**Background**

Museums, clinics and schools want a robot that greets visitors, shows them the way and leads simple exercises. We need a wheeled social humanoid: a head that pans and tilts, two gesturing arms of three axes each, and a touch tablet on the chest. Staff who are not technicians will run it. We expect to build 20 a year.

**Goals**

- It meets both seated and standing visitors: face centre 1,100 to 1,350 mm above the floor, tablet centre 900 to 1,150 mm.
- It sees, hears and speaks, and shows an animated face.
- Each arm reaches at least 350 mm from the shoulder. The hands carry nothing.
- It travels at 0.4 m/s or more, crosses door sills of 8 mm and climbs attended ramps of 1 in 12.
- It runs for 2 hours at a mean draw of 40 W from a 12 V supply on board, and recharges from a mains adapter.
- It finds its way among people and stops before stairs.

**Constraints**

- Footprint within 600 x 600 mm with the arms down and every wheel in any position. Height up to 1,550 mm.
- Mass 15 kg.
- It stands on a 10° tilt in any direction.
- It bears 100 N down on the head, a 50 N prod on the tablet, a 100 N blow on the emergency stop and a 150 N kick at the front, 75 mm above the floor.
- An attendant can strike a latching emergency stop 800 to 1,100 mm above the floor. It cuts all motion.
- The tablet is our standard one: 225 x 143 x 10 mm, with a USB socket in a short edge.
- Dry indoor use; wiped clean.
- Works cost about €4,000 each, and no more than €2,000 of tooling for the whole product.

## Design

**What the brief turns into**

The mass budget is an estimate: base with drives and electronics 7.7 kg, battery 3.7, column and ribs 1.5, plinth and skirt 1.2, torso 1.4, arms 0.8, neck and head 0.9. That makes 17.2 kg, or 169 N. I place its centre 347 mm up and 19 mm behind the column. A tall, light robot among people tips before it breaks, so the stance comes first.

**Standing up to visitors**

1. **Two driven wheels in front, two castors at the rear corners.** The alternative is a central axle with one castor before and one behind. With 390 mm between the wheels and castor contacts 194 mm out, its tipping line passes only 137 mm from the centre. My layout gives at least 164 mm forward, 171 sideways and 174 backward, with the castors swung the worst way. The swivels stand on the box's corners, at x ±173.5 and y 219, because every millimetre outward counts.

2. **A lead-acid battery, low and far back.** A lithium pack would save about 2.5 kg and might meet the mass target: 14.7 kg against 15, on estimated masses. It would also raise the centre to about 389 mm and cut the push that tips the robot at head height from 21 N to about 16 N. Lead is cheaper too. The extra mass is for the buyer to accept.

3. **Large wheels for the sill.** Scooter wheels of 150 mm climb 8 mm at a friction of 0.50; 100 mm wheels would need 0.65. The castors are 100 mm. Turned forward they carry 169 x 164/338 = 82 N and ask 53 N of pull. At an assumed friction of 0.65 the tyres give (169 - 82) x 0.65 = 57 N. Castors of 75 mm would ask 64 N and stick.

**Driving gently, stopping surely**

4. **12 V gear motors, 1 N m rated and 3 N m peak.** A ramp of 1 in 12 needs 14 N, or 0.53 N m per wheel plus rolling friction. Peak torque could brake the robot at 80/17.2 = 4.65 m/s². Braking that hard is just enough to tip it forward, so the controller is held to 1 m/s², except before an edge.

5. **Separate wheel bearings.** A wheel on the motor shaft would load the gearbox bush with its weight and overhang. A steel hub in two sealed bearings, with 10 mm between their centres, takes both. The motor only turns it.

6. **Edges are seen before they are reached.** Four floor sensors look out and down at 45°. The front pair's spots lie 202 mm ahead of the axle and 89 mm outside the middle of the tyres. From 0.5 m/s, rated torque (1.55 m/s²) stops the robot in 81 mm, and one sensor sample adds 5 mm. The laser scanner looks through a slot round the box at 189 mm.

7. **A two-channel stop.** One contact opens a relay, the other a transistor; either cuts drives and servos. A second relay then shorts the wheel motors, which brake without a holding brake. The button stands upright on a pod behind the waist, at y 100, so a blow goes down between the wheels.

**One spine, light clothes**

8. **A 30 x 30 slotted aluminium column, 987 mm long.** The outer shells then carry little. A 50 N prod at 1,050 mm puts 40 N m on it at the deck. With a second moment of about 33,000 mm⁴ that is 18 MPa and 3.6 mm of movement. A 20 x 20 profile would move about five times as far. Four gussets join column and deck; cross-tapped holes set the heights of ribs and waist.

9. **The tooling limit chooses the processes.** Moulds for the shells would pass €2,000 at once. The box is laser-cut, folded 5052 aluminium. The shells above the plinth, the forks and the neck bracket are PA12 printed from powder, which allows hollow posts and undercuts. The plinth, 355 x 447 mm, is large and simple, so it is formed from ABS over one raised tool. Parts with close-fitting bearing seats are turned or milled; only the neck bearing's outer ring sits in a printed slit clamp.

**Joints that visitors will pull**

10. **Bus servos turn; bearings carry.** At the neck a 25 x 37 x 7 bearing takes the head's weight. Each shoulder spindle runs in two 20 x 27 x 4 bearings, with 9 mm between their centres. Elbows, shoulder roll and head tilt use forks over horn and idler.

| Axis | Needed (estimate) | Rated / stall |
|---|---|---|
| Shoulder | 0.39 kg at half of 412 mm: 0.79 N m | 0.8 / 2.5 |
| Elbow | 0.2 kg at 115 mm: 0.23 N m | 0.5 / 1.5 |
| Head tilt | 0.9 kg, 80 mm up, at 20°: 0.24 N m | 0.8 / 2.5 |

A straight arm held level uses all of the shoulder's rating, so such gestures must be short. How long the servo holds one before it overheats has to be tested; if that is too short for the exercises, the shoulder needs a stronger servo. Head pan turns about a vertical axis and meets mainly friction and inertia (0.5 / 1.5 N m). A mast inside the hood stops the tilt at ±25°, beyond the working ±20°.

11. **Cables.** Power, USB and video rise beside the column through two grommets, with a slack loop at each joint. A hub board fuses five servo chains of 2.9 A at most.

**Making**

- Laser and bend: tray (3 mm), panels and deck (2 mm), castor brackets (4 mm), gussets; shoulder plate cut only. The cut edges of all sheet parts are rounded to about 0.5 mm in the flat, before bending and coating, since a sharp edge cuts hands and holds paint badly. Only the holes for pressed-in nuts, standoffs and the earth stud stay sharp, to grip them, and so does the main switch's opening, since the switch's snap wedges reach only 0.55 mm past its edge.
- Turned or milled: hubs, bearing housings, motor mounts, spindles, shoulder blocks, turntable, idler bushes.
- Filament-printed PETG: battery tray, hem and hip ribs.
- Bought: motors, wheels, castors, servos, bearings, battery, charger, computer, sensors, screens, stop button.

**Assembly and service**

1. Fit wheel drives, castors, boards, sensors and battery in the tray; close front and rear.
2. Stand the column, lower the deck over it and bolt the gussets.
3. Lower plinth, ribs and waist down the column; run the harness.
4. Add the shoulder plate, then neck and shoulder units built on the bench.
5. Close skirt and chest; fit tablet, head and arms.

The battery comes out behind the rear panel. With the skirt off, the plinth lifts and four deck windows open onto the boards.

**Check against the brief**

- Face 1,226 mm, tablet 1,009 mm: met.
- Sight, hearing, speech and face: met by camera, microphone, two speakers and a display.
- Greeting, guiding and leading exercises, run by staff who are not technicians: not shown; the software has to be written and tried with such staff.
- Reach 412 mm, no payload: met.
- Speed: 66 rpm on 150 mm wheels gives about 0.5 m/s against 0.4: met.
- Sill: to be tested; 53 N needed against 57 N.
- Ramp: climbing met at 17.2 kg, 0.53 of 1 N m rated; to be tested with the ballast below, which makes it 0.53 x 236/169 = 0.74 N m plus rolling friction. It must not be left there: at rest the wheels hold about 11 N against the slope's 14 N, and without power the robot creeps at up to 0.1 m/s.
- Two hours: 144 Wh x 0.6 usable / 40 W = 2.2 h; to be tested. Mains charging: socket and charger (14.4 V, 3 A) are in the model; the adapter, 16 to 24 V (the socket's limit) and 50 W, must still be added to the parts.
- Navigation and stairs: to be tested; straight ahead, 86 mm used of 202.
- Footprint about 501 x 520 mm with castors swung, height just under 1,400 mm, or about 1,430 mm with the head nodding: met.
- Mass: missed, 17.2 kg against 15, and at least 24 kg with the ballast below. Will the buyer take the heavier robot, since a lighter one tips sooner?
- Tilt: met by estimate against tipping, about 25° at the worst side. Standing still is missed: on 10° the slope pulls with 29 N along the wheels' way and they hold about 11 N, so the robot rolls unless they are blocked. Each wheel needs a brake that closes without power and opens by hand. With the slope slantwise the free castors let the tail swing, so one wheel must hold 29 x √(0.5² + (164/390)²) x 0.075 = 1.4 N m, or 2.0 N m with the ballast, its grip to be tested; the brake also ends the creep on ramps, but with it the yielding at 11 N.
- Loads on head, tablet, stop and front: to be tested for strength; the tablet's 50 N only as a short prod, for the reason below.
- Stop at 937 mm: height met; both channels to be tested. Cutting all motion is missed in part: the servos have no brakes, so raised arms and the head sink slowly after a stop, and on a ramp the robot creeps. Shoulders, elbows and head tilt need such brakes too, weak enough to push through by hand; their room, price and weight have to be worked out, since the elbow's hangs on a shoulder already at its rating, and so has the current that all brakes take while open, for which two hours leave only 144 x 0.6/2 - 40 = 3 W.
- Tablet: drawn at 225 x 143 x 10 mm with its socket in a short edge: met. The cradle leaves 0.3 mm at each edge, which has to be checked against the scatter of the prints.
- Dry use: met; there are no seals beyond the bearings' own. Wiping: met for the painted shells, to be tested for the bare PA12 forks, elbow cradles, neck bracket and hub caps.
- Cost: not costed, neither the €4,000 for each robot nor the €2,000 of tooling; both have to be priced before release, with brakes and ballast included. Printing, one forming tool, scooter wheels, hobby-size servos and the lead battery serve it.

The main weakness remains: a steady push of 21 N at the head, with the wheels blocked, tips the robot, as does 29 N held on the tablet. At rest the wheels yield at about 11 N, which helps only before and behind. Wheels and castors must move out to the full 600 x 600 mm, which gives at most 21 x (164 + 40)/164 = 26 N at the head; the floor sensors must move with them, to look as far past the tyres as now. To bear 50 N held on the tablet it must then weigh at least 50 x 1,009/(174 + 40) = 236 N, which takes 7 kg of low ballast or more: the sum leaves no margin for the guessed centre, or for a push above the tablet's middle. Brakes, motors, sill and stopping distance have to be worked out with it. A smaller doubt: the face display's holes may need fitting by hand in a few robots.

The model that follows has none of these changes yet. Brakes, wider stance and ballast must be in it before it is released.

design.py (build123d, millimetres) builds the pieces and their assembly, and ends with product, the parts list, where each made piece names the folder of its shop programs. Its other words: bodies: what moves as one, the first standing still; joins: how the copies of a body hold; joints: a tree, each at 0 in the pose drawn; rolls: how it runs on the floor; cables: drawn only; order: each copy with the way it comes from, and how far; show: about six seconds of the product at work; along: threaded on before the wire is fixed; yearly: how many are made in a year; spec: the ratings, loads, sizes and flows of such a product; drives: what moves each axis; tools: tool points with their payload. Part 1 of 5:

FILE: design.py
"""Social humanoid service robot: two driven wheels, a pan-tilt head and two gesturing arms of three axes.

The column stands at x = y = 0 and the robot faces -y. Left (+x) and right are the robot's own.
"""
import math
from functools import cache

from build123d import *


# ---------------------------------------------------------------- pose
SIDES = (1, -1)  # left, right
PAN = -22
ROLL = {1: 10, -1: 6.5}

# ---------------------------------------------------------------- fasteners
CLEAR = {2: 2.4, 2.5: 2.8, 2.9: 3.2, 3: 3.4, 4: 4.5, 5: 5.5, 8: 9}
BUTTON_HEAD = {3: (5.7, 1.65, 2), 4: (7.6, 2.2, 2.5), 5: (9.5, 2.75, 3), 8: (14, 4.4, 5)}  # ISO 7380: diameter, height, key
CAP_HEAD = {2: (3.8, 2, 1.5), 2.5: (4.5, 2.5, 2)}  # ISO 4762
CLINCH = {3: (6.3, 1.5, 4.2), 4: (7.9, 2, 5.4), 5: (8.7, 2, 6.4)}  # body, height, shank and its hole
STANDOFF_D, STANDOFF_L = 4.2, 10
INSERT_D, INSERT_L, INSERT_HOLE_L, BOSS_D = 4, 5, 7, 8  # M3 heat-set inserts
POST_D, POST_BORE = 11, 7  # hollow posts that sink the screws of the rear shells
GRIP, M2_SINK, M3_SINK = 3, 4.4, 6.2  # plastic under a screw's head; counterbores
TAPPING_PILOT = 2.3
WAVE_WASHER = (5.3, 10, 0.5)  # DIN 137 M5
LEAD_IN = 0.5
DOWEL_FIT, DRILL_STOCK = {2: 2.2, 5: 5.2}, 0.05  # drilled holes in which a screw also locates; they are printed so much smaller
WIDE_HOLE = 4  # for M3, where two large prints scatter against each other
FLOAT_HOLE, FLEX_GAP = 2.6, 0.5  # for M2, where a servo finds its place by its horn; the room round the tongue that carries it
SEAT_TIGHT, SEAT_SLIDING = 0.01, 0.02  # bearing seats: m5 on a shaft, H7 in a housing
TIE_W, TIE_T, TIE_HEAD, TIE_BUNDLE, SADDLE_FLAT = 3.6, 1.2, (6.4, 4.6, 6.2), 13, 1  # cable ties, and the saddles that they pull the cables onto

# ---------------------------------------------------------------- base box
TRAY_W, TRAY_L, TRAY_T, TRAY_R = 341, 430, 3, 4
TRAY_BOTTOM, TRAY_TOP = 41, 230
FLOOR = TRAY_BOTTOM + TRAY_T
WALL_OUT = TRAY_W / 2
WALL_IN = WALL_OUT - TRAY_T
SHEET_T, SHEET_R = 2, 2  # panels, deck and brackets
SHEET_BEND = SHEET_T + SHEET_R
SHEET_PLAY = 0.4
DECK_W, DECK_L, DECK_HEM, DECK_TOP = TRAY_W + 2 * (SHEET_T + SHEET_PLAY), 438, 201, 255
DECK_SCREW_Y, DECK_SCREW_Z = (-200, 0, 200), 216
PANEL_HALF, PANEL_FLANGE = WALL_IN - SHEET_PLAY, 24
DECK_WINDOWS = [((36, 160), (-172, -16)), ((58, 160), (16, 125))]  # for service, on each side under the plinth: x and y
PANEL_SCREW_Y, FRONT_SCREW_Z = 200, (62, 154)
PANEL_TOP, PANEL_LIP, FRONT_FLANGE_Z = 177, 18, 50  # the scanner looks out over both panels
OVAL_W, OVAL_H, OVAL_PITCH, OVAL_Z = 26, 14, 103, 114
SCAN_Z, SCAN_SLOT_H, SCAN_SLOTS_Y = 189, 20, [(-200, 40), (60, 195)]
VENT_SLOTS, VENT_SLOT, VENT_PITCH, VENT_Z = 7, (5, 70), 13, 95  # in the rear panel
SWITCH_AT, SOCKET_AT, FREEWHEEL_AT = (12, 155), (-20, 155), (-46, 155)  # x and z on the rear panel; their leads lie on the battery's lid
SWITCH_HOLE, SOCKET_HOLE, FREEWHEEL_HOLE = (28.7, 22), 12.2, 6.2
FREEWHEEL_BODY, FREEWHEEL_POLE = (17, 13, 10), 4.8
GROMMET_HOLE, GROMMET_BORE, GROMMET_AT = 25, 19, (38, 38)

# ---------------------------------------------------------------- wheel drive
WHEEL_D, WHEEL_W, WHEEL_X, AXLE_Y = 150, 30, 195, -145
AXLE_Z = WHEEL_D / 2
CORE_W, CORE_HUB, CORE_SEAT, CORE_SEAT_L, RIM_D = 23, 46, 22, 7, 116  # scooter wheel with seats for 608 bearings
SPOKE_GAP, SPOKE_GAP_PCD = 21, 79
WHEEL_PCD, WHEEL_BOLTS = 66, 3
GEARBOX_D, GEARBOX_L, GEARBOX_OFF, GEARBOX_PCD, CAN_D, CAN_L = 37, 26, 7, 31, 34.5, 31
MOTOR_BOSS, MOTOR_SHAFT, MOTOR_FLAT, MOTOR_SHAFT_L, MOTOR_FLAT_L = (12, 6), 6, 2.5, 21, 12
MOUNT_W, MOUNT_Y, MOUNT_T, MOUNT_R, MOUNT_WEB, MOUNT_SLOT = 60, (-26, 20), 24, 3, 3, 36
MOUNT_BORE, MOUNT_PILOT, MOUNT_THREAD = 12.05, (40, 7.5), 13  # they centre the motor's boss and the housing's spigot
MOUNT_HOLES = [(x, y) for x in (-24, 24) for y in (-14, 14)]
MOTOR_TAPS = [(GEARBOX_PCD / 2 * math.cos(math.radians(a)), GEARBOX_PCD / 2 * math.sin(math.radians(a)) - GEARBOX_OFF) for a in (30, 150, 210, 330, 90, 270)]
MOTOR_HOLES = MOTOR_TAPS[:4]
MOTOR_X = WALL_IN - MOUNT_T
OUTER_BEARING, INNER_BEARING, BEARING_PITCH = (17, 19.9, 26, 5), (15, 17.9, 24, 5), 10  # 6803 and 6802: bore, inner ring, outside, width
HOUSING_FLANGE, HOUSING_BOSS, HOUSING_SPIGOT, HOUSING_HOLE = (66, 3), (32, 6.5), (39.9, 10), 40.5
HOUSING_SEATS = [bearing[2] + SEAT_SLIDING for bearing in (OUTER_BEARING, INNER_BEARING)]
HUB_SEATS = [bearing[0] + SEAT_TIGHT for bearing in (OUTER_BEARING, INNER_BEARING)]
HUB_X = WALL_OUT + HOUSING_BOSS[1]
HUB_TAIL, HUB_STEP, HUB_SEAT_L, HUB_SHOULDER, HUB_FLANGE, HUB_SPIGOT = (14.8, 26.5), 16.8, 5.5, (19.5, 1.5), (74, 5), (21.9, 6)
HUB_BORE_L, HUB_PILOT, HUB_SET_SCREW, SET_SCREW_L = 16, (5.8, 17), -21, 5
HUB_ACCESS = (9, 55.5)  # holes and their circle, through which the housing's screws are reached
CAP_T, CAP_PLAY = 4.5, 0.2

# ---------------------------------------------------------------- inside the base
CASTOR_H, CASTOR_D, CASTOR_W, CASTOR_TRAIL = 128, 100, 32, 26
CASTOR_HEAD, CASTOR_STEM, CASTOR_HUB, CASTOR_SHEET, CASTOR_AXLE, CASTOR_PIN = (50, 5), (10, 25), 36, 2.5, 8, 12
CASTOR_OUTSET = 6  # the swivel stands on the box's corner, so far outside the inner faces of side wall and rear panel
CASTOR_X, CASTOR_Y = WALL_IN + CASTOR_OUTSET, TRAY_L / 2 - SHEET_T + CASTOR_OUTSET
CASTOR_BRACKET_T, CASTOR_BRACKET_R, CASTOR_BRACKET_H, CASTOR_TONGUE_W = 4, 5, 30, 36
CASTOR_BRACKET_L, CASTOR_SCREWS_ALONG, CASTOR_SCREW_Z = 90, (-82, -55), 149
CASTOR_ROOM, CASTOR_ARCH_R = 82, 40  # floor, wall and panel are cut away so far round the swivel
CASTOR_ARCH, PANEL_ARCH_PLAY = CASTOR_H + CASTOR_BRACKET_T, 1  # the side wall stands on the bracket's tongue; the rear panel passes over it
CASTOR_NOTCH = (13, 157, 5)  # over the arch, for the stem and its nut: from the swivel, top, corner
BATTERY_SIZE, BATTERY_Y, PAD_SIZE, PAD_SQUEEZED = (151, 98, 95), 120, (120, 90, 10), 7  # 12 V 12 Ah block, as far back as the rear panel's switches allow
BATTERY_TABS, TAB = {"plus": (62, -33), "minus": (62, 33)}, (9, 6.3, 0.8, 4)  # 6.3 push-on tabs: length, width, thickness, height
RECEPTACLE_L, RECEPTACLE_BARREL = 20, 3.2
BATTERY_FLOOR, BATTERY_RIM, BATTERY_WALL, BATTERY_PLAY, BATTERY_TRAY_SCREW = 3, 30, 4, 1, (67, 35)
BATTERY_Z = FLOOR + BATTERY_FLOOR + PAD_SQUEEZED
STRAP_W, STRAP_T, STRAP_SLOT = 25, 1.2, (28, 3.2)
FUSE_POST, FUSE_STAY, FUSE_X, FUSE_Z = 12, 40, 66, (153, 127)  # the plastic round the holders, and its length along the rim; main fuse and charging fuse
FLOOR_SENSOR_SIZE, FLOOR_SENSOR_PITCH, FLOOR_SENSOR_AT = (30, 12, 8), 21, (138, 201, 206)  # one under each corner of the deck
FLOOR_SENSOR_YAW, FLOOR_SENSOR_DIP = 45, 45  # it looks out through the scanner's slot, and meets the floor 200 before a tyre and 90 outside it
HOLDER_BACK, HOLDER_WAY, HOLDER_THREAD = 17, (12, 22), 10
BRACKET_Y, BRACKET_W, BRACKET_SHOULDER, BRACKET_FOOT, BRACKET_SCREW = -200, 244, 130, 28, (105, -184)
SHELF_W, SHELF_D, SHELF_Z = 100, 92, 159
SCANNER_D, SCANNER_H, SCANNER_Y, SCANNER_PCD = 76, 41, -152, 50
SENSOR_SIZE, SENSOR_SCREW_PITCH, SENSOR_PORT = (36, 18, 12.5), 26, (12, 8)
BOARD_T, BOARD_R, BOARD_HOLE, BOARD_MARGIN = 1.6, 2, 3.2, 4
BOARD_Z = TRAY_BOTTOM + STANDOFF_L
POWER_BOARD, POWER_AT = (100, 100), (108, 44)
POWER_PLUGS = {"battery": (-12.6, 8), "stop": (23.5, 24), "control": (39, 24), "interlock": (43, -4), "drives": (43, -36), "servos": (43, -20.5), "logic": (22, 40)}
DRIVE_BOARD, DRIVE_AT = (104, 86), (95, -60)
DRIVE_PLUGS = {"supply": (38, 33), "left motor": (28, -21), "right motor": (4, -21), "sensor 1": (-14, -21), "sensor 2": (-26, -21), "sensor 3": (-38, -21), "usb": (-50, 19),
               "control": (-6.5, 36.5), "floor 1": (-22, 36.5), "floor 2": (-34, 36.5), "floor 3": (-36, -35), "floor 4": (-24, -35), "freewheel": (7, -30)}
COMPUTER_SIZE, COMPUTER_AT, COMPUTER_HOLES = (85, 56), (-105, -72), [(x - 10, y) for x in (-29, 29) for y in (-24.5, 24.5)]
EARTH_AT, EARTH_STUD, TAG_T, TAG_L = (-66, 72), (4, 10), 0.8, 14
CONVERTER_SIZE, CONVERTER_AT, EAR = (74, 58, 22), (-110, 16), 6
CHARGER_SIZE, CHARGER_AT = (60, 40, 20), (-118, 72)

# ---------------------------------------------------------------- column and ribs
COLUMN_W, COLUMN_BORE, COLUMN_THREAD = 30, 6.8, 22  # 30 x 30 profile with 8 mm slots
COLUMN_CORNER, COLUMN_CORNER_BORE, COLUMN_CORNER_THREAD = 11.5, 3.3, 12
SLOT_W, SLOT_LIP, SLOT_ROOM, SLOT_DEPTH = 8.2, 2.1, 16.5, 9
GUSSET_L, GUSSET_W, GUSSET_GAP, GUSSET_SCREW = 56, 26, 8, 36
COLLAR_W, COLLAR_H, COLLAR_PLAY = 42, 24, 0.3
COLLAR_WALL = (COLLAR_W - COLUMN_W) / 2
RIB_T, RIB_WINDOW, RIB_WINDOW_AT = 5, 26, (38, 14)
LUG_W, LUG_T, LUG_H = 12, 7, 26
LUG_FRONT, LUG_REAR = 8, 20  # heights of the screws for the front and the back half
HEM_RIB, HIP_RIB = (450, 87, 61, 75), (740, 112, 72, 95)  # underside, half width, half depth, lugs' x
SHIELD_W, SHIELD_Y, SHIELD_TOP, SHIELD_RIB_X = 60, (-26, -23.5), 902, (10, 12.5)
RIB_TIE_Y, RIB_TIE_H = 1, 20
CHEST_RIB_Z, CHEST_LUG_X, CHEST_FRONT_Z, CHEST_REAR_Z = 992, 52, (962, 1007), (974, 1019)
WAIST_WEB_Z, WAIST_SCREW_Z, WAIST_WAY = 926, 944, (33, 20, 44)  # the cable ways: x, width, length
MODULE_FOOT = 4
HUB_BOARD, HUB_AT = (72, 40), (0, 46)
HUB_CHAINS, HUB_CHAIN_PITCH = ("left arm", "left pitch", "neck", "right pitch", "right arm"), 11.4
HUB_PLUGS = {"supply": (22, 9), "data": (-22, 7), **{name: ((2 - k) * HUB_CHAIN_PITCH, -11) for k, name in enumerate(HUB_CHAINS)}}
USB_HUB_SIZE, USB_HUB_AT = (56, 28, 12), (-70, 0)
SMALL_MODULE, ADAPTER_AT, AMPLIFIER_AT = (26, 20, 10), (68, 25), (68, -25)
MODULE_Z = HIP_RIB[0] + RIB_T + MODULE_FOOT

# ---------------------------------------------------------------- plinth, skirt, waist, chest
PLINTH_WALL, PLINTH_CREASE, PLINTH_KNEE = 2.4, 7, 8
# Rows: z, the corner's x and y, and how far the side and the front bulge past the corner.
PLINTH_RIM = [(233, 177.4, 223.6, 0.1, 0.1), (260, 176, 222.2, 0.1, 0.1)]  # drafted
PLINTH_FLARE = [PLINTH_RIM[1], (300, 149, 164, 0.4, 3), (340, 126, 117, 1, 9), (380, 107, 80, 2, 18), (420, 94, 51, 4, 28), (452.5, 86, 27, 6, 39)]
PLINTH_SCREW_Y, PLINTH_SCREW_Z, PLINTH_SCREW_X = (-120, 120), 241, 177.25
PLINTH_WASHER = (4.3, 12, 2)  # rubber, on the deck: it takes up the draft and the scatter of the rim
SHELL_WALL, SEAM = 2.2, 0.3
# Rows: z, half the width, front y, back y
SKIRT = [(453, 91, -65, 65, 2), (510, 91, -65, 65, 2), (585, 98, -68, 68, 2), (647, 107, -72, 73, 2), (703, 114, -75, 78, 2), (750, 116, -76, 80, 2),
         (788, 113, -71, 76, 2), (812, 104, -64, 69, 2), (829, 88, -55, 59, 2), (841, 66, -45, 49, 2), (849, 36, -30, 32, 2)]
SKIRT_SLANT = 22  # its halves are drawn as they lie in the printer, which is too low for them upright
SKIRT_LIPS = [(482, 732), (774, 800)]  # the heights between which the halves overlap
WAIST = [(792, 9, -68, -54, 2.4), (796, 15, -74, -44, 2.5), (815, 30, -72, -6, 2.6), (834, 43, -64, 33, 2.8), (852, 47, -56, 40, 2.8), (890, 54, -46, 41, 3), (938, 64, -40, 44, 3.5)]
WAIST_MOUTH = (836, -34)  # the waist is open below this height and behind this y, inside the skirt
VENT = [(0, 817), (7, 820), (12, 830), (32, 898), (29, 898), (12, 866), (0, 855)]  # half of the V opening: x, z
VENT_RIM, VENT_RIM_H = [(0, 812), (10, 816), (16.5, 828), (34, 896), (0, 850)], 1.2  # half of the raised rim along its outer edges
CHEST_HALF, CHEST_Y, CHEST_FULL, CHEST_TOP = 80, (-40, 52), 5, 1102
CHEST = [(938.3, 64, -40, 44, 3.5), (975, 71, -40, 50, 4.2), (1020, 78, *CHEST_Y, CHEST_FULL), (1060, CHEST_HALF, *CHEST_Y, CHEST_FULL), (1088, CHEST_HALF, *CHEST_Y, CHEST_FULL),
         (1096, 78, -37, 49, 5), (1100.5, 70, -30, 42, 4.5), (CHEST_TOP, 58, -21, 33, 4)]
CHEST_LIPS = [(944, 1026)]
NECK_CABLE_AT, ARM_CABLE_Y = (22, 37), 35  # in the chest's top and sides
NECK_SLOT, RIBBON_SLOT, CABLE_HOLE = 10, 5, 16  # the tablet's plug passes the hole
SPEAKER_W, SPEAKER_PITCH, SPEAKER_AT, SPEAKER_HOLE = 40, 33, (22, 36.5, 975), 36.6  # on a baffle of the chest rib
BAFFLE_T, BAFFLE_BOSS, BAFFLE_STAY, DUCT_WALL, DUCT_GAP = 3, (6, 8.5), 20, 1.5, 1
# The stop button stands upright on a pod in the small of the back: a blow on it goes down between the wheels
STOP_AT, STOP_HOLE, STOP_LID, STOP_LID_SCREW = (0, 100, 898.5), 22.3, (62, 3, 8), 24  # STOP_LID: width, thickness, corner
STOP_DEEP, STOP_BLOCK, STOP_TERMINAL = 47, (10, 38), (14, -39)  # two contact blocks; y and z of a wire's end in them
POD_BOTTOM, POD_MOUTH, POD_WEB_X, POD_WEB_H = 848, (36, 54), (8, 11), 18
TABLET_W, TABLET_H, TABLET_T, TABLET_R, TABLET_LEAN = 225, 143, 10, 18, 15
TABLET_SCREEN, TABLET_AT = (180, 108), (0, -72, 1009)  # TABLET_AT: the middle of its glass
TABLET_CABLE_AT, TABLET_PLUG = (-28, -36), (3, 12, 14)  # behind it, and at the socket in its left edge
USB_NOSE, HDMI_NOSE, NOSE_L = (8.3, 2.5), (14, 4.5), 6.5  # USB-C and HDMI type A
YOKE_Z, YOKE_BACK, YOKE_SCREW_X, YOKE_SCREW_Z, YOKE_PAD_Y = (1062, 1092), -22, 45, (980, 1050), -40.5
CRADLE_W, CRADLE_PLATE, CRADLE_PLAY, CRADLE_CLAMP, CRADLE_STOP = 150, 6, 0.3, (90, -44), (2.5, 16, 7)
CRADLE_EDGE, CRADLE_FRONT = TABLET_H / 2 + CRADLE_PLAY, -TABLET_T - CRADLE_PLAY
CRADLE_BACK = CRADLE_FRONT - CRADLE_PLATE
HOOK_W, HOOK_POST, HOOK_REACH, HOOK_LIP = 20, 3, 3, 2
TABLET_PAD, TABLET_PAD_AT, TABLET_PAD_SQUEEZED = (20, 20, 3), (58, 0), 2

# ---------------------------------------------------------------- bus servo: z along its axis, the case toward -y
SERVO_W, SERVO_L, SERVO_NOSE, SERVO_T = 32, 50, 11.5, 32
SERVO_TAIL = SERVO_L - SERVO_NOSE
SERVO_COVER, SERVO_COVER_W = 17.5, 26  # raised gear covers, from the middle plane
SERVO_SEAM, SERVO_LABEL_Y = 8, (-33, -3)
HORN_D, HORN_FACE, HORN_PCD, HORN_SHAFT = 22, 21, 16, 6
HORN_GRIP = 3.2  # under an M2 x 6, whose tip then stays 0.7 off the servo's cover
HORN_RECESS, HORN_SPIGOT = 1.5, (5.95, 1)  # the recess of the horn's centre screw, and what centres in it
HORN_HOLES = [(x * HORN_PCD / 8 ** 0.5, y * HORN_PCD / 8 ** 0.5) for x in SIDES for y in SIDES]  # M2
SERVO_FACE_HOLES = [(x, y) for y in (-26, -32) for x in (-7, 7)]  # M2, in both covers
SERVO_END_HOLES = [(x, z) for x in (-9, 9) for z in (-15, 15)]  # M2, in the tail
SERVO_THREAD, IDLER_THREAD, CASE_GRIP = 4.5, 7, 4  # CASE_GRIP: under an M2 x 8, so that two diameters bite in the case
SERVO_SOCKETS = [(-6, -18), (6, -18)]  # on the idler side
PLUG_W, PLUG_T, PLUG_H, PLUG_IN = 10, 4, 8, 6
PLUG_TOP = SERVO_COVER + PLUG_H - PLUG_IN
BUSH_JOURNAL, BUSH_FLANGE, BUSH_PLAY, BUSH_LEAD_IN = (8, 4), (12, 1.5), 0.3, 0.3

# ---------------------------------------------------------------- shoulders and arms; lengths from the roll axis
SHOULDER_X, SHOULDER_Z, PITCH_HORN_X = 113, 1080, 67
PITCH_BEARING, PITCH_BEARING_X = (20, 22.3, 27, 4), (67.5, 76.5)  # 6704: bore, inner ring, outside, width
SPINDLE_L, SPINDLE_COLLAR = 17.3, 22  # an M2 x 20 through it stays 0.8 off the servo's cover
SPINDLE_PCD, SPINDLE_THREAD, SPINDLE_PLAY = 13, 10.5, 0.2  # four M3 hold the fork, which is piloted on its end
SPINDLE_SEAT, SPINDLE_END = PITCH_BEARING[0] + SEAT_TIGHT, PITCH_HORN_X + SPINDLE_L
SPINDLE_COLLAR_Z = (PITCH_BEARING_X[0] + PITCH_BEARING[3] - PITCH_HORN_X, PITCH_BEARING_X[1] - PITCH_HORN_X)
SHOULDER_RING, SHOULDER_LIP, END_PLAY = 32.4, (25, 1.5), 0.2  # it shows dark between chest and fork; the lip's bore and thickness
BLOCK_HALF, BLOCK_R, BLOCK_FOOT, BLOCK_SCREW = 23, (16, 3), (50, 6), (19.5, 58)  # the foot's inner end and thickness; y and x of its screws
BLOCK_FACE, BLOCK_BOTTOM = PITCH_BEARING_X[0], -SERVO_TAIL - FLEX_GAP - BLOCK_FOOT[1]
BLOCK_LIP = PITCH_BEARING_X[1] + PITCH_BEARING[3] + END_PLAY
BLOCK_WINDOW, BLOCK_WINDOW_Y, TONGUE_W, TONGUE_Y, RETAINER_BAND = (23, 18, 3.5), -28, 20, (-35, -23), 8
PLATE_T, PLATE_HALF, PLATE_Y, PLATE_END, PLATE_NOTCH = 4, 74, 31, BLOCK_HALF, 24  # shoulder plate
PLATE_TOP = SHOULDER_Z + BLOCK_BOTTOM
COLUMN_TOP = PLATE_TOP - PLATE_T
ELBOW, WRIST = 183, 281
CHEEK_T, CHEEK_R, FORK_THROAT, FORK_BASE, FORK_PLAY = 5, 14, 23, 7, 0.5
FORK_LEAD_IN, HORN_SEAT, CHEEK_DISH = 0.8, (22.4, 1), (22, 0.6)
TUBE_W, TUBE_D, TUBE_R, TUBE_WALL = 27, 22, 6, 2.5
ARM_FLANGE, ARM_CABLE_Z, ARM_CABLE_SLOT = (34, 38, 6), (-58, -122), (12, 14)
ELBOW_CRADLE, PEG_L, PEG_PLAY = (44, 34, 6), 18, 0.2
UPPER_ARM_END = ELBOW - FORK_THROAT - FORK_BASE
FOREARM_TOP = ELBOW + SERVO_TAIL + ELBOW_CRADLE[2]
# The left hand from the wrist: x is the back of the hand, -y the thumb's side. Rows: z, x0, x1, y0, y1, fullness.
PALM = [(-84, 3, 14, -22, 22, 3), (-78, -2, 18, -29, 28, 3), (-58, -7, 18, -30, 28, 3), (-36, -12, 17, -25, 22, 2.7), (-16, -13, 14.5, -15, 14, 2.6), (0, -13.5, 13.5, -11, 11, 3.5)]
FINGER = [(0, 7.5, 6.2), (0.3, 8.5, 6.6), (0.55, 5, 6.5), (0.8, -2, 6.1), (0.95, -9, 5.4), (1, -12, 2.2)]  # share of its length, x, radius
FINGERS = [(-21, 64), (-7, 71), (7, 66), (20.6, 56)]  # y, length from the knuckles
KNUCKLES = -60
THUMB = [(-78, -35, -31, 2.2), (-74, -33, -30, 6.2), (-59, -24, -26, 8), (-42, -11, -19, 10.5), (-28, -2, -9, 9), (-20, 1, -3, 6)]  # z, x, y, radius

# ---------------------------------------------------------------- neck
NECK_Z, NECK_BASE, NECK_W, NECK_D = 1103, 6, 52, 32
NECK_CHEEK, NECK_NOTCH_Z, NECK_BOSS_PLAY = (21.5, 22, 1131), 1126, 0.15  # inner face, depth, top; the tilt servo's lead leaves over the notch
TILT_Z = NECK_Z + NECK_BASE + SERVO_TAIL
PAN_HORN_Z, TURNTABLE_D, TURNTABLE_H = 1089.5, 28.5, 14.5
PAN_BEARING = (25, 28.8, 37, 7)  # 6805: bore, inner ring, outside, width
PAN_BEARING_Z, PAN_SHOULDER = 1089, 33.5  # the bore of the floor that its outer ring stands on
CLAMP_D, CLAMP_PLAY, CLAMP_SLIT, CLAMP_LUG, CLAMP_Y = 43, 0.1, 1.5, 5, -26.5
TURNTABLE_PCD, TURNTABLE_THREAD = 20, 6.5  # four M3 hold the neck bracket
TURNTABLE_SEAT, TURNTABLE_SEAT_L = PAN_BEARING[0] + SEAT_TIGHT, PAN_BEARING_Z + PAN_BEARING[3] - PAN_HORN_Z
NECK_HOUSING_W, NECK_HOUSING_WALL, NECK_HOUSING_Y, NECK_HOUSING_FOOT, NECK_FOOT_T = 62, 4, 21.5, (26, 40), 6
NECK_HOUSING_ARCH = 1070  # the servos' leads pass under its rear wall
NECK_HOUSING_SCREWS = [(x * 34, y * 25.5) for x in SIDES for y in SIDES]
MAST_W, MAST_FOOT, MAST_Y, MAST_KNEE, MAST_TOP = 20, (16.5, 30), (28, 42), (1145, 1165, 1158), TILT_Z + 82  # the tilt's stop

# ---------------------------------------------------------------- head, with y = 0 on the tilt axis
HEAD_WALL = 1.8
FACE_Y, FACE_Z = -88, 1226
BEZEL_W, BEZEL_H, BEZEL_T, BEZEL_R, BEZEL_EDGE = 169, 115, 10, 15, 4
WINDOW_W, WINDOW_H, WINDOW_R, WINDOW_STEP = 134, 82, 6, (5, 1.2)
DISPLAY_SIZE, DISPLAY_PLATE, FACE_FLANGE = (146, 90, 5.5), 1.2, 2.5
POCKET_PLAY = 0.5  # round the display, the camera and the microphone
DISPLAY_HOLES = [(x, y) for x in (-60, 60) for y in (-50.5, 50.5)]
CAMERA_SIZE, CAMERA_LENS, MIC_SIZE, BAR_MIDDLE = (40, 7, 5.5), 3.5, (6, 2.7), 51  # in the bezel's bars, each behind a small hole
NECK_OPENING = (58, -30, 50)  # width, front y, back y
FRAME_Y, FRAME_T, FRAME_SCREWS = -47, 4, [(s * 83, z) for s in SIDES for z in (1204, 1248)]
STRUT_D, STRUT_ROOT, STRUT_ENDS = 9, (18, 6), [(72, 1200), (74, 1243)]  # x and y on the fork, x and z on the upright
TILT_STOP, STOP_BAR, STOP_BAR_Z, STOP_LOOP_X = 25, 8, (70, 80), (11, 14)  # a loop round the mast, measured from the tilt axis
HEAD_TIE_AT, HEAD_MODULE_AT = (-30, 7, 1212), (25, 1263)
DISPLAY_BOARD, DISPLAY_SOCKET_X, HDMI_PLUG, USB_PLUG = (90, 56, 10), 32, (20, 11, 30), (11, 7, 22)
HOOD_SCREWS = [(s * x, z) for s in SIDES for x, z in ((106, 1191), (79, 1264))]
# Control rings: y at the height LEAN_Z, how far y grows for each mm downward, and x and z of half the outline from crown to chin.
LEAN_Z, SEAM_LEAN = 1260, 0.24
HEAD_RING = [(0, 1315), (30, 1312), (58, 1302), (77, 1291), (94, 1274), (110, 1248), (120, 1220), (137, 1188), (131, 1172), (80, 1159), (54, 1137), (0, 1135)]
FACE_SHELL = [
    (FACE_Y + BEZEL_T, 0, [(0, 1282.5), (30, 1282.5), (58, 1282.5), (78, 1282.5), (83.5, 1274), (83.5, 1250), (83.5, 1217), (83.5, 1182), (81, 1169.5), (62, 1169.5), (35, 1169.5), (0, 1169.5)]),
    (-54, 0.08, [(0, 1296), (30, 1294), (58, 1289), (79, 1285), (88, 1273), (92, 1249), (94, 1218), (96, 1184), (90, 1169), (70, 1160), (46, 1146), (0, 1143)]),
    (-27, 0.16, [(0, 1308), (30, 1305), (58, 1296), (79, 1288), (91, 1274), (101, 1248), (106, 1219), (113, 1187), (106, 1171), (76, 1160), (55, 1138), (0, 1135)]),
    (0, SEAM_LEAN, HEAD_RING)]
HOOD = [
    (SEAM, SEAM_LEAN, HEAD_RING),
    (14, 0.22, [(0, 1330), (26, 1329), (47, 1328), (64, 1324), (94, 1291), (113, 1251), (124, 1221), (145, 1188), (139, 1170), (82, 1159), (54, 1137), (0, 1135)]),
    (38, 0.17, [(0, 1347), (26, 1346), (62, 1352), (86, 1354), (107, 1312), (110, 1256), (122, 1222), (146, 1189), (140, 1170), (82, 1160), (53, 1140), (0, 1138)]),
    (66, 0.1, [(0, 1353), (26, 1349), (108, 1386), (133, 1391), (130, 1350), (101, 1262), (106, 1224), (116, 1194), (110, 1178), (77, 1165), (51, 1148), (0, 1145)]),
    (83, 0.07, [(0, 1354), (24, 1349), (110, 1386), (135, 1392), (129, 1350), (92, 1264), (92, 1228), (92, 1200), (86, 1184), (68, 1170), (46, 1156), (0, 1152)]),
    (98, 0.05, [(0, 1360), (20, 1351), (52, 1339), (72, 1326), (80, 1300), (81, 1266), (80, 1232), (77, 1206), (71, 1190), (59, 1177), (40, 1165), (0, 1161)]),
    (122, 0.02, [(0, 1376), (13, 1366), (29, 1337), (46, 1314), (57, 1294), (62, 1268), (62, 1242), (58, 1220), (52, 1206), (43, 1195), (28, 1186), (0, 1183)]),
    (148, 0, [(0, 1399), (9, 1392), (15, 1350), (21, 1318), (27, 1296), (31, 1276), (31, 1258), (29, 1244), (25, 1235), (20, 1228), (12, 1223), (0, 1221)]),
    (158, 0, [(0, 1390), (6, 1386), (8, 1352), (9, 1326), (10, 1310), (10, 1298), (10, 1288), (10, 1280), (9, 1274), (8, 1269), (5, 1265), (0, 1264)])]


# ================================================================ helpers
UP = (Align.CENTER, Align.CENTER, Align.MIN)
DOWN = (Align.CENTER, Align.CENTER, Align.MAX)
CUT = Mode.SUBTRACT


def facing(at, way):
    """A place at a point, with its z along the given way."""
    across = (0, 1, 0) if abs(way[0]) > 0.9 else (1, 0, 0)
    return Plane(at, across, way).location


def block(xs, ys, zs):
    """A box between two values on each axis."""
    low, high = Vector(min(xs), min(ys), min(zs)), Vector(max(xs), max(ys), max(zs))
    return Solid.make_box(*(high - low), Plane(low))


def rod(place, d, z0, z1):
    """A cylinder on the z axis of a place."""
    return Solid.make_cylinder(d / 2, abs(z1 - z0), Plane(place * Pos(0, 0, min(z0, z1))))


def bore(places, d, z0, z1):
    """Cuts a round hole on the z axis of each place, in the piece that is being built."""
    add([rod(place, d, z0, z1) for place in places], mode=CUT)


def sunk(places, d, sink, grip=GRIP, above=30):
    """Cuts a clearance hole under each screw's place, and a counterbore over it."""
    bore(places, CLEAR[d], -grip - 0.1, 0)
    bore(places, sink, 0, above)


def along(places, z):
    return [place * Pos(0, 0, z) for place in places]


def behind(places, depth):
    """The places of nuts that look the other way, so far under the screws' heads."""
    return [place * Pos(0, 0, -depth) * Rot(180, 0, 0) for place in places]


def ring_of(count, pcd):
    return [(pcd / 2 * math.cos(math.tau * k / count), pcd / 2 * math.sin(math.tau * k / count)) for k in range(count)]


def spots(points, z=0.0):
    return [Pos(x, y, z) for x, y in points]


def corner_holes(size):
    """A circuit board's mounting holes."""
    return [(x * (size[0] / 2 - BOARD_MARGIN), y * (size[1] / 2 - BOARD_MARGIN)) for x in SIDES for y in SIDES]


def ear_holes(size):
    """The holes in the two ears of a boxed module."""
    return [(s * (size[0] / 2 + EAR), 0) for s in SIDES]


def flange(at, outward, up, width, height, t=SHEET_T, r=SHEET_R):
    """A square bend and its leg. It starts at a point of the flat's outer face, and ends at a height over that face."""
    with BuildSketch(Plane(at, outward, Vector(outward).cross(Vector(up)))) as section:
        with BuildLine():
            RadiusArc((0, 0), (r + t, r + t), -r - t)
            Polyline((r + t, r + t), (r + t, height), (r, height), (r, r + t))
            RadiusArc((r, r + t), (0, t), r)
            Line((0, t), (0, 0))
        make_face()
    face = section.sketch.face()
    way = face.normal_at()
    return Solid.extrude(face.moved(Location(way * -width / 2)), way * width)


def saddle(tie, z0, z1):
    """A post inside a cable tie; the cables lie on its flat, toward +y."""
    return rod(tie, TIE_BUNDLE, z0, z1).cut(tie * block((-TIE_BUNDLE, TIE_BUNDLE), (SADDLE_FLAT, TIE_BUNDLE), (z0, z1)))


def turned(profile):
    """The half section of a round piece, from points of radius and height."""
    with BuildSketch(Plane.XZ) as section:
        Polygon(*profile, align=None)
    return section.sketch


def eased(rows, count):
    """Rows at even steps, on curves that pass through the given ones and never overshoot them."""
    steps = [math.hypot(b[0] - a[0], max(abs(v - u) for u, v in zip(a[1:], b[1:]))) for a, b in zip(rows, rows[1:])]
    rates = [[(v - u) / h for u, v in zip(a, b)] for a, b, h in zip(rows, rows[1:], steps)]
    slopes = [rates[0], *([2 * p * q / (p + q) if p * q > 0 else 0 for p, q in zip(a, b)] for a, b in zip(rates, rates[1:])), rates[-1]]
    out = []
    for i in range(count):
        s, k = i * sum(steps) / (count - 1), 0
        while k < len(steps) - 1 and s > steps[k]:
            s, k = s - steps[k], k + 1
        t, h = s / steps[k], steps[k]
        out.append([(1 + 2 * t) * (1 - t) ** 2 * a + t * (1 - t) ** 2 * h * p + t * t * (3 - 2 * t) * b + t * t * (t - 1) * h * q
                    for a, b, p, q in zip(rows[k], rows[k + 1], slopes[k], slopes[k + 1])])
    return out


def oval(z, x0, x1, y0, y1, fullness, count=32):
    """Points round a level superellipse, from its back."""
    points = []
    for k in range(count):
        c, s = math.cos(math.tau * (k / count + 0.27)), math.sin(math.tau * (k / count + 0.27))
        r = (abs(c) ** fullness + abs(s) ** fullness) ** (-1 / fullness)
        points.append(Vector((x0 + x1 + (x1 - x0) * r * c) / 2, (y0 + y1 + (y1 - y0) * r * s) / 2, z))
    return points


def body_rings(rows, count):
    """Rings of a body that is symmetric about x = 0."""
    return [oval(z, -half, half, y0, y1, fullness) for z, half, y0, y1, fullness in eased(rows, count)]


def blended(points, closed):
    """The control polygon of a cubic B-spline, halved once."""
    n = len(points)
    if closed:
        return [p for k in range(n) for p in ((points[k - 1] + points[k] * 6 + points[(k + 1) % n]) / 8, (points[k] + points[(k + 1) % n]) / 2)]
    inner = [p for k in range(1, n - 1) for p in ((points[k - 1] + points[k] * 6 + points[k + 1]) / 8, (points[k] + points[k + 1]) / 2)]
    return [points[0], (points[0] + points[1]) / 2, *inner, points[-1]]


def head_rings(cage):
    """Smooth rings of a head shell from its control rings."""
    rings = [[Vector(x, y + lean * (LEAN_Z - z), z) for x, z in mirrored([(-x, z) for x, z in half[::-1]])] for y, lean, half in cage]
    rings = [blended(blended(ring, True), True) for ring in rings]
    return list(zip(*(blended(blended(line, False), False) for line in zip(*rings))))


def closed_curve(ring):
    return Wire([Edge.make_spline(list(ring), periodic=True, parameters=list(range(len(ring) + 1)))])


def skin(rings, wall=0.0, ends=(-1, -1)):
    """A smooth solid through rings. With a wall: the room inside it, which stops short of each end by the given lengths, or runs past."""
    if wall:
        n, last, moved, limits = len(rings[0]), len(rings) - 1, [], []
        for i, ring in enumerate(rings):
            runs = [b - a for a, b in zip(rings[max(i - 1, 0)], rings[min(i + 1, last)])]
            points = [p + run.cross(ring[(k + 1) % n] - ring[k - 1]).normalized() * wall for k, (p, run) in enumerate(zip(ring, runs))]
            if i in (0, last):
                axis = (ring[n // 3] - ring[0]).cross(ring[2 * n // 3] - ring[0]).normalized()
                level = ring[0].dot(axis) + (-ends[1] if i else ends[0])
                points = [p + run * ((level - p.dot(axis)) / run.dot(axis)) for p, run in zip(points, runs)]
                limits.append((axis, level))
            moved.append(points)
        (first_axis, low), (last_axis, high) = limits
        rings = [moved[0], *(ring for ring in moved[1:-1] if all(p.dot(first_axis) > low + 0.3 and p.dot(last_axis) < high - 0.3 for p in ring)), moved[-1]]
    return Solid.make_loft([closed_curve(ring) for ring in rings])


def mirrored(half):
    """A whole outline from its half, which starts and ends on the middle line."""
    return [*half, *((-x, z) for x, z in half[-2:0:-1])]


# ================================================================ places; a screw's place has its z toward the head
HOME = Location()
SKYWARD, GROUNDWARD, FORWARD, REARWARD = (0, 0, 1), (0, 0, -1), (0, -1, 0), (0, 1, 0)


def on_sides(x, ys, zs):
    return [facing((s * x, y, z), (s, 0, 0)) for s in SIDES for y in ys for z in zs]


def from_behind(points, y):
    return [facing((x, y, z), REARWARD) for x, z in points]


def within(frames, places):
    return [frame * place for frame in frames for place in places]


# Base box
FRONT_SCREWS = on_sides(WALL_OUT, [-PANEL_SCREW_Y], FRONT_SCREW_Z)
CASTOR_BRACKETS = [Location((s * CASTOR_X, CASTOR_Y, 0), (0, 0, turn)) for s, turn in zip(SIDES, (0, 90))]
CASTOR_HOLES = [facing(at, way) for u in CASTOR_SCREWS_ALONG for at, way in (((-CASTOR_OUTSET, u, CASTOR_SCREW_Z), (1, 0, 0)), ((u, -CASTOR_OUTSET, CASTOR_SCREW_Z), REARWARD))]
CASTOR_WALL_SCREWS = on_sides(WALL_OUT, [CASTOR_Y + u for u in CASTOR_SCREWS_ALONG], [CASTOR_SCREW_Z])
REAR_SCREWS = from_behind([(s * (CASTOR_X + u), CASTOR_SCREW_Z) for s in SIDES for u in CASTOR_SCREWS_ALONG], TRAY_L / 2)
DECK_SCREWS = on_sides(DECK_W / 2, DECK_SCREW_Y, [DECK_SCREW_Z])
PLINTH_SCREWS = on_sides(PLINTH_SCREW_X, PLINTH_SCREW_Y, [PLINTH_SCREW_Z])
LAP = TRAY_T + SHEET_PLAY + SHEET_T  # a side wall and the flange that lies on it
SWITCH, SOCKET, FREEWHEEL = from_behind([SWITCH_AT, SOCKET_AT, FREEWHEEL_AT], TRAY_L / 2)
GROMMETS = [Pos(s * GROMMET_AT[0], GROMMET_AT[1], DECK_TOP) for s in SIDES]
CASTORS = [Location((s * CASTOR_X, CASTOR_Y, CASTOR_H), (0, 0, 90)) for s in SIDES]
CASTOR_WHEEL = facing((CASTOR_TRAIL, 0, CASTOR_D / 2 - CASTOR_H), REARWARD)
BATTERY_TRAY = Location((0, BATTERY_Y, FLOOR), (0, 0, 90))
BATTERY = BATTERY_TRAY * Pos(0, 0, BATTERY_Z - FLOOR)
BATTERY_TRAY_HOLES = [Pos(x * BATTERY_TRAY_SCREW[0], y * BATTERY_TRAY_SCREW[1], BATTERY_FLOOR) for x in SIDES for y in SIDES]
BATTERY_TRAY_SCREWS = within([BATTERY_TRAY], BATTERY_TRAY_HOLES)
TABS = [Pos(x, y, BATTERY_SIZE[2] + TAB[3]) for x, y in BATTERY_TABS.values()]
FUSE, CHARGE_FUSE = from_behind([(FUSE_X, z) for z in FUSE_Z], BATTERY_Y + BATTERY_SIZE[0] / 2 + BATTERY_PLAY + BATTERY_WALL)
HOLDERS = [Location((x * FLOOR_SENSOR_AT[0], y * FLOOR_SENSOR_AT[1], FLOOR_SENSOR_AT[2]), (0, 0, 90 * (1 + y) - x * y * FLOOR_SENSOR_YAW)) for y in (-1, 1) for x in SIDES]
HOLDER_SEAT = Rot(90 + FLOOR_SENSOR_DIP, 0, 0) * Pos(0, 0, -FLOOR_SENSOR_SIZE[2])
FLOOR_SENSORS = within(HOLDERS, [HOLDER_SEAT])
FLOOR_SENSOR_HOLES = [Pos(s * FLOOR_SENSOR_PITCH / 2, 0, FLOOR_SENSOR_SIZE[2]) for s in SIDES]
FLOOR_SENSOR_SCREWS = within(FLOOR_SENSORS, FLOOR_SENSOR_HOLES)
HOLDER_HOLES = [Pos(s * FLOOR_SENSOR_PITCH / 2, HOLDER_BACK / 2 + 1, DECK_TOP - FLOOR_SENSOR_AT[2]) for s in SIDES]
HOLDER_SCREWS = within(HOLDERS, HOLDER_HOLES)
BRACKET_SCREWS = [Pos(s * BRACKET_SCREW[0], BRACKET_SCREW[1], FLOOR + SHEET_T) for s in SIDES]
SCANNER = Pos(0, SCANNER_Y, SHELF_Z)
SCANNER_SCREWS = within([SCANNER], behind(spots(ring_of(3, SCANNER_PCD)), SHEET_T))
SENSORS = [facing((k * OVAL_PITCH, BRACKET_Y, OVAL_Z), FORWARD) for k in (1, 0, -1)]
SENSOR_SCREWS = within(SENSORS, behind([Pos(s * SENSOR_SCREW_PITCH / 2, 0, 0) for s in SIDES], SHEET_T))
POWER, DRIVE, COMPUTER = (Pos(*at, BOARD_Z) for at in (POWER_AT, DRIVE_AT, COMPUTER_AT))
BOARD_SCREWS = within([POWER], spots(corner_holes(POWER_BOARD), BOARD_T)) + within([DRIVE], spots(corner_holes(DRIVE_BOARD), BOARD_T))
COMPUTER_SCREWS = within([COMPUTER], spots(COMPUTER_HOLES, BOARD_T))
EARTH = Pos(*EARTH_AT, FLOOR)
CONVERTER, CHARGER = Pos(*CONVERTER_AT, FLOOR), Pos(*CHARGER_AT, FLOOR)
CONVERTER_SCREWS = within([CONVERTER], spots(ear_holes(CONVERTER_SIZE), SHEET_T)) + within([CHARGER], spots(ear_holes(CHARGER_SIZE), SHEET_T))

# Wheel drives: z outward along the axle, -y up
AXLES = [Plane((0, AXLE_Y, AXLE_Z), (0, -s, 0), (s, 0, 0)).location for s in SIDES]
MOTOR_SCREWS = within(AXLES, spots(MOTOR_HOLES, MOTOR_X + MOUNT_WEB))

HOUSING_SCREWS = within(AXLES, spots(MOUNT_HOLES, WALL_OUT + HOUSING_FLANGE[1]))
CAP_HOLES = spots(ring_of(WHEEL_BOLTS, WHEEL_PCD), CAP_T - 2)
WHEEL_SCREWS = within(along(AXLES, WHEEL_X + CORE_W / 2), CAP_HOLES)
HUB_ACCESS_HOLES = within([Rot(0, 0, 180 / WHEEL_BOLTS)], spots(ring_of(WHEEL_BOLTS, HUB_ACCESS[1])))
HUB_SET_SCREWS = within(AXLES, [facing((0, -MOTOR_FLAT - SET_SCREW_L, HUB_X + HUB_SET_SCREW), (0, -1, 0))])

# Column and ribs
GUSSETS = [Rot(0, 0, 90 * k) * Pos(COLUMN_W / 2, 0, DECK_TOP) for k in range(4)]
GUSSET_HOLES = [Pos(GUSSET_SCREW, 0, SHEET_T), facing((SHEET_T, 0, GUSSET_SCREW), (1, 0, 0))]
GUSSET_FOOT_SCREWS, GUSSET_SLOT_SCREWS = (within(GUSSETS, [hole]) for hole in GUSSET_HOLES)
COLLAR_SCREWS = from_behind([(0, z) for z in (HEM_RIB[0] + 15, HIP_RIB[0] + 15, WAIST_SCREW_Z, CHEST_RIB_Z + COLLAR_H / 2)], COLLAR_W / 2)
COLLAR_TAPS = along(COLLAR_SCREWS, COLUMN_W / 2 - SLOT_DEPTH - COLLAR_W / 2)  # through the column's core
SLOT_NUTS = [place * Pos(0, 0, -SHEET_T - SLOT_LIP) * Rot(0, 0, 90) for place in GUSSET_SLOT_SCREWS]
COLUMN_ENDS = [facing((0, 0, FLOOR), GROUNDWARD), Pos(0, 0, COLUMN_TOP)]
COLUMN_SCREWS = [end * Pos(0, 0, t) for end, t in zip(COLUMN_ENDS, (TRAY_T, PLATE_T))]
CLOCKING_SCREWS = [Pos(s * COLUMN_CORNER, -COLUMN_CORNER, PLATE_TOP) for s in SIDES]
RIB_TIES = [Pos(s * RIB_WINDOW_AT[0], RIB_TIE_Y, HIP_RIB[0] + RIB_TIE_H) for s in SIDES]
HUB = Pos(*HUB_AT, MODULE_Z)
USB_HUB, ADAPTER, AMPLIFIER = (Location((*at, MODULE_Z), (0, 0, 90)) for at in (USB_HUB_AT, ADAPTER_AT, AMPLIFIER_AT))
HUB_SCREWS = within([HUB], spots(corner_holes(HUB_BOARD), BOARD_T))
MODULE_SCREWS = within([USB_HUB], spots(ear_holes(USB_HUB_SIZE), SHEET_T)) + within([ADAPTER, AMPLIFIER], spots(ear_holes(SMALL_MODULE), SHEET_T))


def rib_screws(rib, height, y):
    return from_behind([(s * rib[3], rib[0] + RIB_T + height) for s in SIDES], y)


# Shells: the front halves are screwed to the ribs from inside, the back halves through their posts
FRONT_SLANT, BACK_SLANT = Rot(-SKIRT_SLANT, 0, 0), Rot(SKIRT_SLANT, 0, 0)
SKIRT_FRONT_SCREWS = [place for rib in (HEM_RIB, HIP_RIB) for place in rib_screws(rib, LUG_FRONT, LUG_T / 2)]
SKIRT_REAR_SCREWS = [place for rib in (HEM_RIB, HIP_RIB) for place in rib_screws(rib, LUG_REAR, LUG_T / 2 + GRIP)]
CHEST_FRONT_SCREWS = from_behind([(s * CHEST_LUG_X, z) for s in SIDES for z in CHEST_FRONT_Z], LUG_T / 2)
CHEST_REAR_SCREWS = from_behind([(s * CHEST_LUG_X, z) for s in SIDES for z in CHEST_REAR_Z], LUG_T / 2 + GRIP)
SPEAKERS = [facing((s * SPEAKER_AT[0], *SPEAKER_AT[1:]), FORWARD) for s in SIDES]
SPEAKER_SCREWS = within(SPEAKERS, behind(GridLocations(SPEAKER_PITCH, SPEAKER_PITCH, 2, 2).local_locations, 0))
YOKE_SCREWS = [facing((s * YOKE_SCREW_X, YOKE_PAD_Y - GRIP, z), FORWARD) for s in SIDES for z in YOKE_SCREW_Z]
TABLET = Location(TABLET_AT, (90 - TABLET_LEAN, 0, 0))
CLAMP_HOLES = behind([Pos(s * CRADLE_CLAMP[0], CRADLE_CLAMP[1], 0) for s in SIDES], GRIP - CRADLE_BACK)
CLAMP_SCREWS = within([TABLET], CLAMP_HOLES)
TABLET_PADS = [Pos(s * TABLET_PAD_AT[0], TABLET_PAD_AT[1], -TABLET_T - TABLET_PAD_SQUEEZED) for s in SIDES]
TABLET_SOCKET = facing((TABLET_W / 2, 0, -TABLET_T / 2 + 1), (1, 0, 0))
STOP = Pos(*STOP_AT)
STOP_LID_HOLES = [Pos(x * STOP_LID_SCREW, y * STOP_LID_SCREW) for x in SIDES for y in SIDES]
STOP_LID_SCREWS = within([STOP], STOP_LID_HOLES)

# Servos, and the screws that each takes in its own frame
HORN_SCREWS = spots(HORN_HOLES, HORN_FACE + HORN_GRIP)
TAIL_SCREWS = [facing((x, -SERVO_TAIL - CASE_GRIP, z), (0, -1, 0)) for x, z in SERVO_END_HOLES]
SERVO_TAPS = [*along(TAIL_SCREWS, -CASE_GRIP), *(facing((x, y, s * SERVO_COVER), (0, 0, s)) for s in SIDES for x, y in SERVO_FACE_HOLES)]
IDLER = facing((0, 0, -HORN_FACE), GROUNDWARD)
IDLER_SCREW = IDLER * Pos(0, 0, BUSH_JOURNAL[1] + BUSH_FLANGE[1])
PLUGS = [facing((x, y, PLUG_IN - SERVO_COVER), GROUNDWARD) for x, y in SERVO_SOCKETS]
ARMS = [Pos(s * SHOULDER_X, 0, SHOULDER_Z) * Rot(0, -s * ROLL[s], 0) for s in SIDES]
PITCH_SERVOS = [Plane((s * (PITCH_HORN_X - HORN_FACE), 0, SHOULDER_Z), (0, s, 0), (s, 0, 0)).location for s in SIDES]
SHOULDERS = [servo * Pos(0, 0, HORN_FACE - PITCH_HORN_X) for servo in PITCH_SERVOS]  # z is the distance from the middle
PITCH_BEARINGS = [shoulder * Pos(0, 0, x) for shoulder in SHOULDERS for x in PITCH_BEARING_X]
BLOCK_SCREWS = [facing((s * BLOCK_SCREW[0], BLOCK_BOTTOM + BLOCK_FOOT[1], BLOCK_SCREW[1]), (0, 1, 0)) for s in SIDES]  # these three in a shoulder's frame
RETAINER_SCREWS = [facing((s * BLOCK_SCREW[0], 0, BLOCK_FACE - CASE_GRIP + FLEX_GAP), GROUNDWARD) for s in SIDES]
PITCH_SERVO_SCREWS = spots(SERVO_FACE_HOLES, BLOCK_FACE)
SPINDLE_TAPS = spots(ring_of(4, SPINDLE_PCD), SPINDLE_L)
ROLL_SERVOS = [arm * Rot(90, 0, 0) for arm in ARMS]
SHOULDER_FORKS = [Plane((s * SHOULDER_X, 0, SHOULDER_Z), (0, 0, s), FORWARD).location for s in SIDES]
FORK_BOSS = facing((0, SHOULDER_X - SPINDLE_END, 0), (0, -1, 0))  # where the shoulder fork meets its spindle, in the fork's frame
FORK_BOSS_SCREWS = within([FORK_BOSS], along(SPINDLE_TAPS, GRIP - SPINDLE_L))
ELBOW_SERVOS = [arm * Plane((0, 0, -ELBOW), (0, s, 0), (s, 0, 0)).location for arm, s in zip(ARMS, SIDES)]
PEG_SCREWS = from_behind([(0, z) for z in (PEG_L / 2 - UPPER_ARM_END, -FOREARM_TOP - PEG_L / 2, PEG_L / 2 - WRIST)], TUBE_D / 2)
PAN_SERVO = Location((0, 0, PAN_HORN_Z - HORN_FACE), (0, 0, 180))
HEAD = Rot(0, 0, PAN)
TILT_FRAME = Plane((0, 0, TILT_Z), (0, -1, 0), (-1, 0, 0)).location
TILT_SERVO = HEAD * TILT_FRAME
PAN_SERVO_SCREWS = within([PAN_SERVO], spots(SERVO_FACE_HOLES, SERVO_COVER + CASE_GRIP))
NECK_HOUSING_FEET = spots(NECK_HOUSING_SCREWS, PLATE_TOP + NECK_FOOT_T)
PLATE_SCREWS = NECK_HOUSING_FEET + within(SHOULDERS, BLOCK_SCREWS)
PINCH_SCREW = facing((CLAMP_SLIT / 2 + CLAMP_LUG, CLAMP_Y, PAN_BEARING_Z + BOSS_D / 2), (1, 0, 0))
TURNTABLE_SCREWS, TURNTABLE_TAPS = spots(HORN_HOLES, HORN_GRIP), spots(ring_of(4, TURNTABLE_PCD), TURNTABLE_H)  # in its own frame
NECK_BRACKET_SCREWS = along(TURNTABLE_TAPS, PAN_HORN_Z + GRIP)
TILT_SERVO_SCREWS = [TILT_FRAME * facing((x, y, s * (SERVO_COVER + CASE_GRIP)), (0, 0, s)) for s in SIDES for x, y in SERVO_FACE_HOLES[:2]]

# Head, in its own frame
FACE = facing((0, FACE_Y + BEZEL_T, FACE_Z), FORWARD)  # the back of the bezel
DISPLAY_SCREWS = within([FACE], behind(spots(DISPLAY_HOLES), FACE_FLANGE + DISPLAY_PLATE))
HEAD_TIE = Plane(HEAD_TIE_AT, (-1, 0, 0), REARWARD).location
FACE_SCREWS = from_behind(FRAME_SCREWS, FRAME_Y + FRAME_T)
HEAD_HUB, SOUND_ADAPTER = from_behind([(-s * HEAD_MODULE_AT[0], HEAD_MODULE_AT[1]) for s in SIDES], FRAME_Y + FRAME_T + MODULE_FOOT)
HEAD_MODULE_SCREWS = within([HEAD_HUB, SOUND_ADAPTER], spots(ear_holes(SMALL_MODULE), SHEET_T))
HDMI_SOCKET, USB_SOCKET = behind([Pos(-s * DISPLAY_SOCKET_X, 0, 0) for s in SIDES], DISPLAY_BOARD[2])  # in the frame of the bezel's back
HOOD_POSTS = [facing((x, SEAM_LEAN * (LEAN_Z - z) + 5 + GRIP, z), REARWARD) for x, z in HOOD_SCREWS]


# ================================================================ outer bodies
def plinth_section(z, x, y, side, front, crease):
    """Four shallow arcs with rounded creases between them."""
    with BuildSketch(Plane.XY.offset(z)) as section:
        with BuildLine():
            for s in SIDES:
                ThreePointArc((s * x, -s * y), (s * (x + side), 0), (s * x, s * y))
                ThreePointArc((s * x, s * y), (0, s * (y + front)), (-s * x, s * y))
        make_face()
        fillet(section.vertices(), crease)
    return section.sketch.face().outer_wire()


def plinth_body(wall=0.0, past=0.0):
    """The upright rim, a rounded knee and the hollow flare. With a wall: the room inside, which runs past both ends."""
    def mix(a, b, z):
        return [u + (v - u) * (z - a[0]) / (b[0] - a[0]) for u, v in zip(a, b)]

    def inward(row, a, b):
        z, x, y, side, front = row
        dx, dy, d_side, d_front = ((v - u) / (b[0] - a[0]) for u, v in zip(a[1:], b[1:]))
        p, q = 2 * math.atan(side / y), 2 * math.atan(front / x)  # how far the arcs have turned at the crease
        at_side, at_front, mid_side, mid_front = (wall * math.hypot(1, slope) for slope in (dx * math.cos(p) + dy * math.sin(p), dx * math.sin(q) + dy * math.cos(q), dx + d_side, dy + d_front))
        in_x, in_y = (at_side * math.cos(q) - at_front * math.sin(p)) / math.cos(p + q), (at_front * math.cos(p) - at_side * math.sin(q)) / math.cos(p + q)
        return [z, x - in_x, y - in_y, max(side + in_x - mid_side, 0.1), max(front + in_y - mid_front, 0.1)]

    outer = eased(PLINTH_FLARE, 14)
    flare = [inward(row, outer[max(k - 1, 0)], outer[min(k + 1, len(outer) - 1)]) for k, row in enumerate(outer)]
    rim = [inward(row, *PLINTH_RIM) for row in PLINTH_RIM]
    knee = PLINTH_RIM[1][0] - wall / 2
    start, corner, end = mix(*rim, knee - PLINTH_KNEE), mix(*rim, knee), mix(*flare[:2], knee + 0.7 * PLINTH_KNEE)
    bend = [[(1 - t) ** 2 * a + 2 * t * (1 - t) * b + t * t * c for a, b, c in zip(start, corner, end)] for t in (0, 0.25, 0.5, 0.75, 1)]
    runs = [[mix(*rim, rim[0][0] - past), start], bend, [end, *flare[1:]]]
    if past:
        runs.append([flare[-1], mix(*flare[-2:], flare[-1][0] + past)])
    lofts = [Solid.make_loft([plinth_section(*row, PLINTH_CREASE - wall) for row in run]) for run in runs]
    return lofts[0].fuse(*lofts[1:])


@cache
def skirt_body(wall=0.0):
    return skin(body_rings(SKIRT, 30), wall)


@cache
def waist_body(wall=0.0):
    return skin(body_rings(WAIST, 22), wall, (4 if wall > 0 else wall, -1))


@cache
def chest_body(wall=0.0):
    return skin(body_rings(CHEST, 36), wall, (-1, wall))


@cache
def face_body(wall=0.0):
    return skin(head_rings(FACE_SHELL), wall, (2.5, -1))
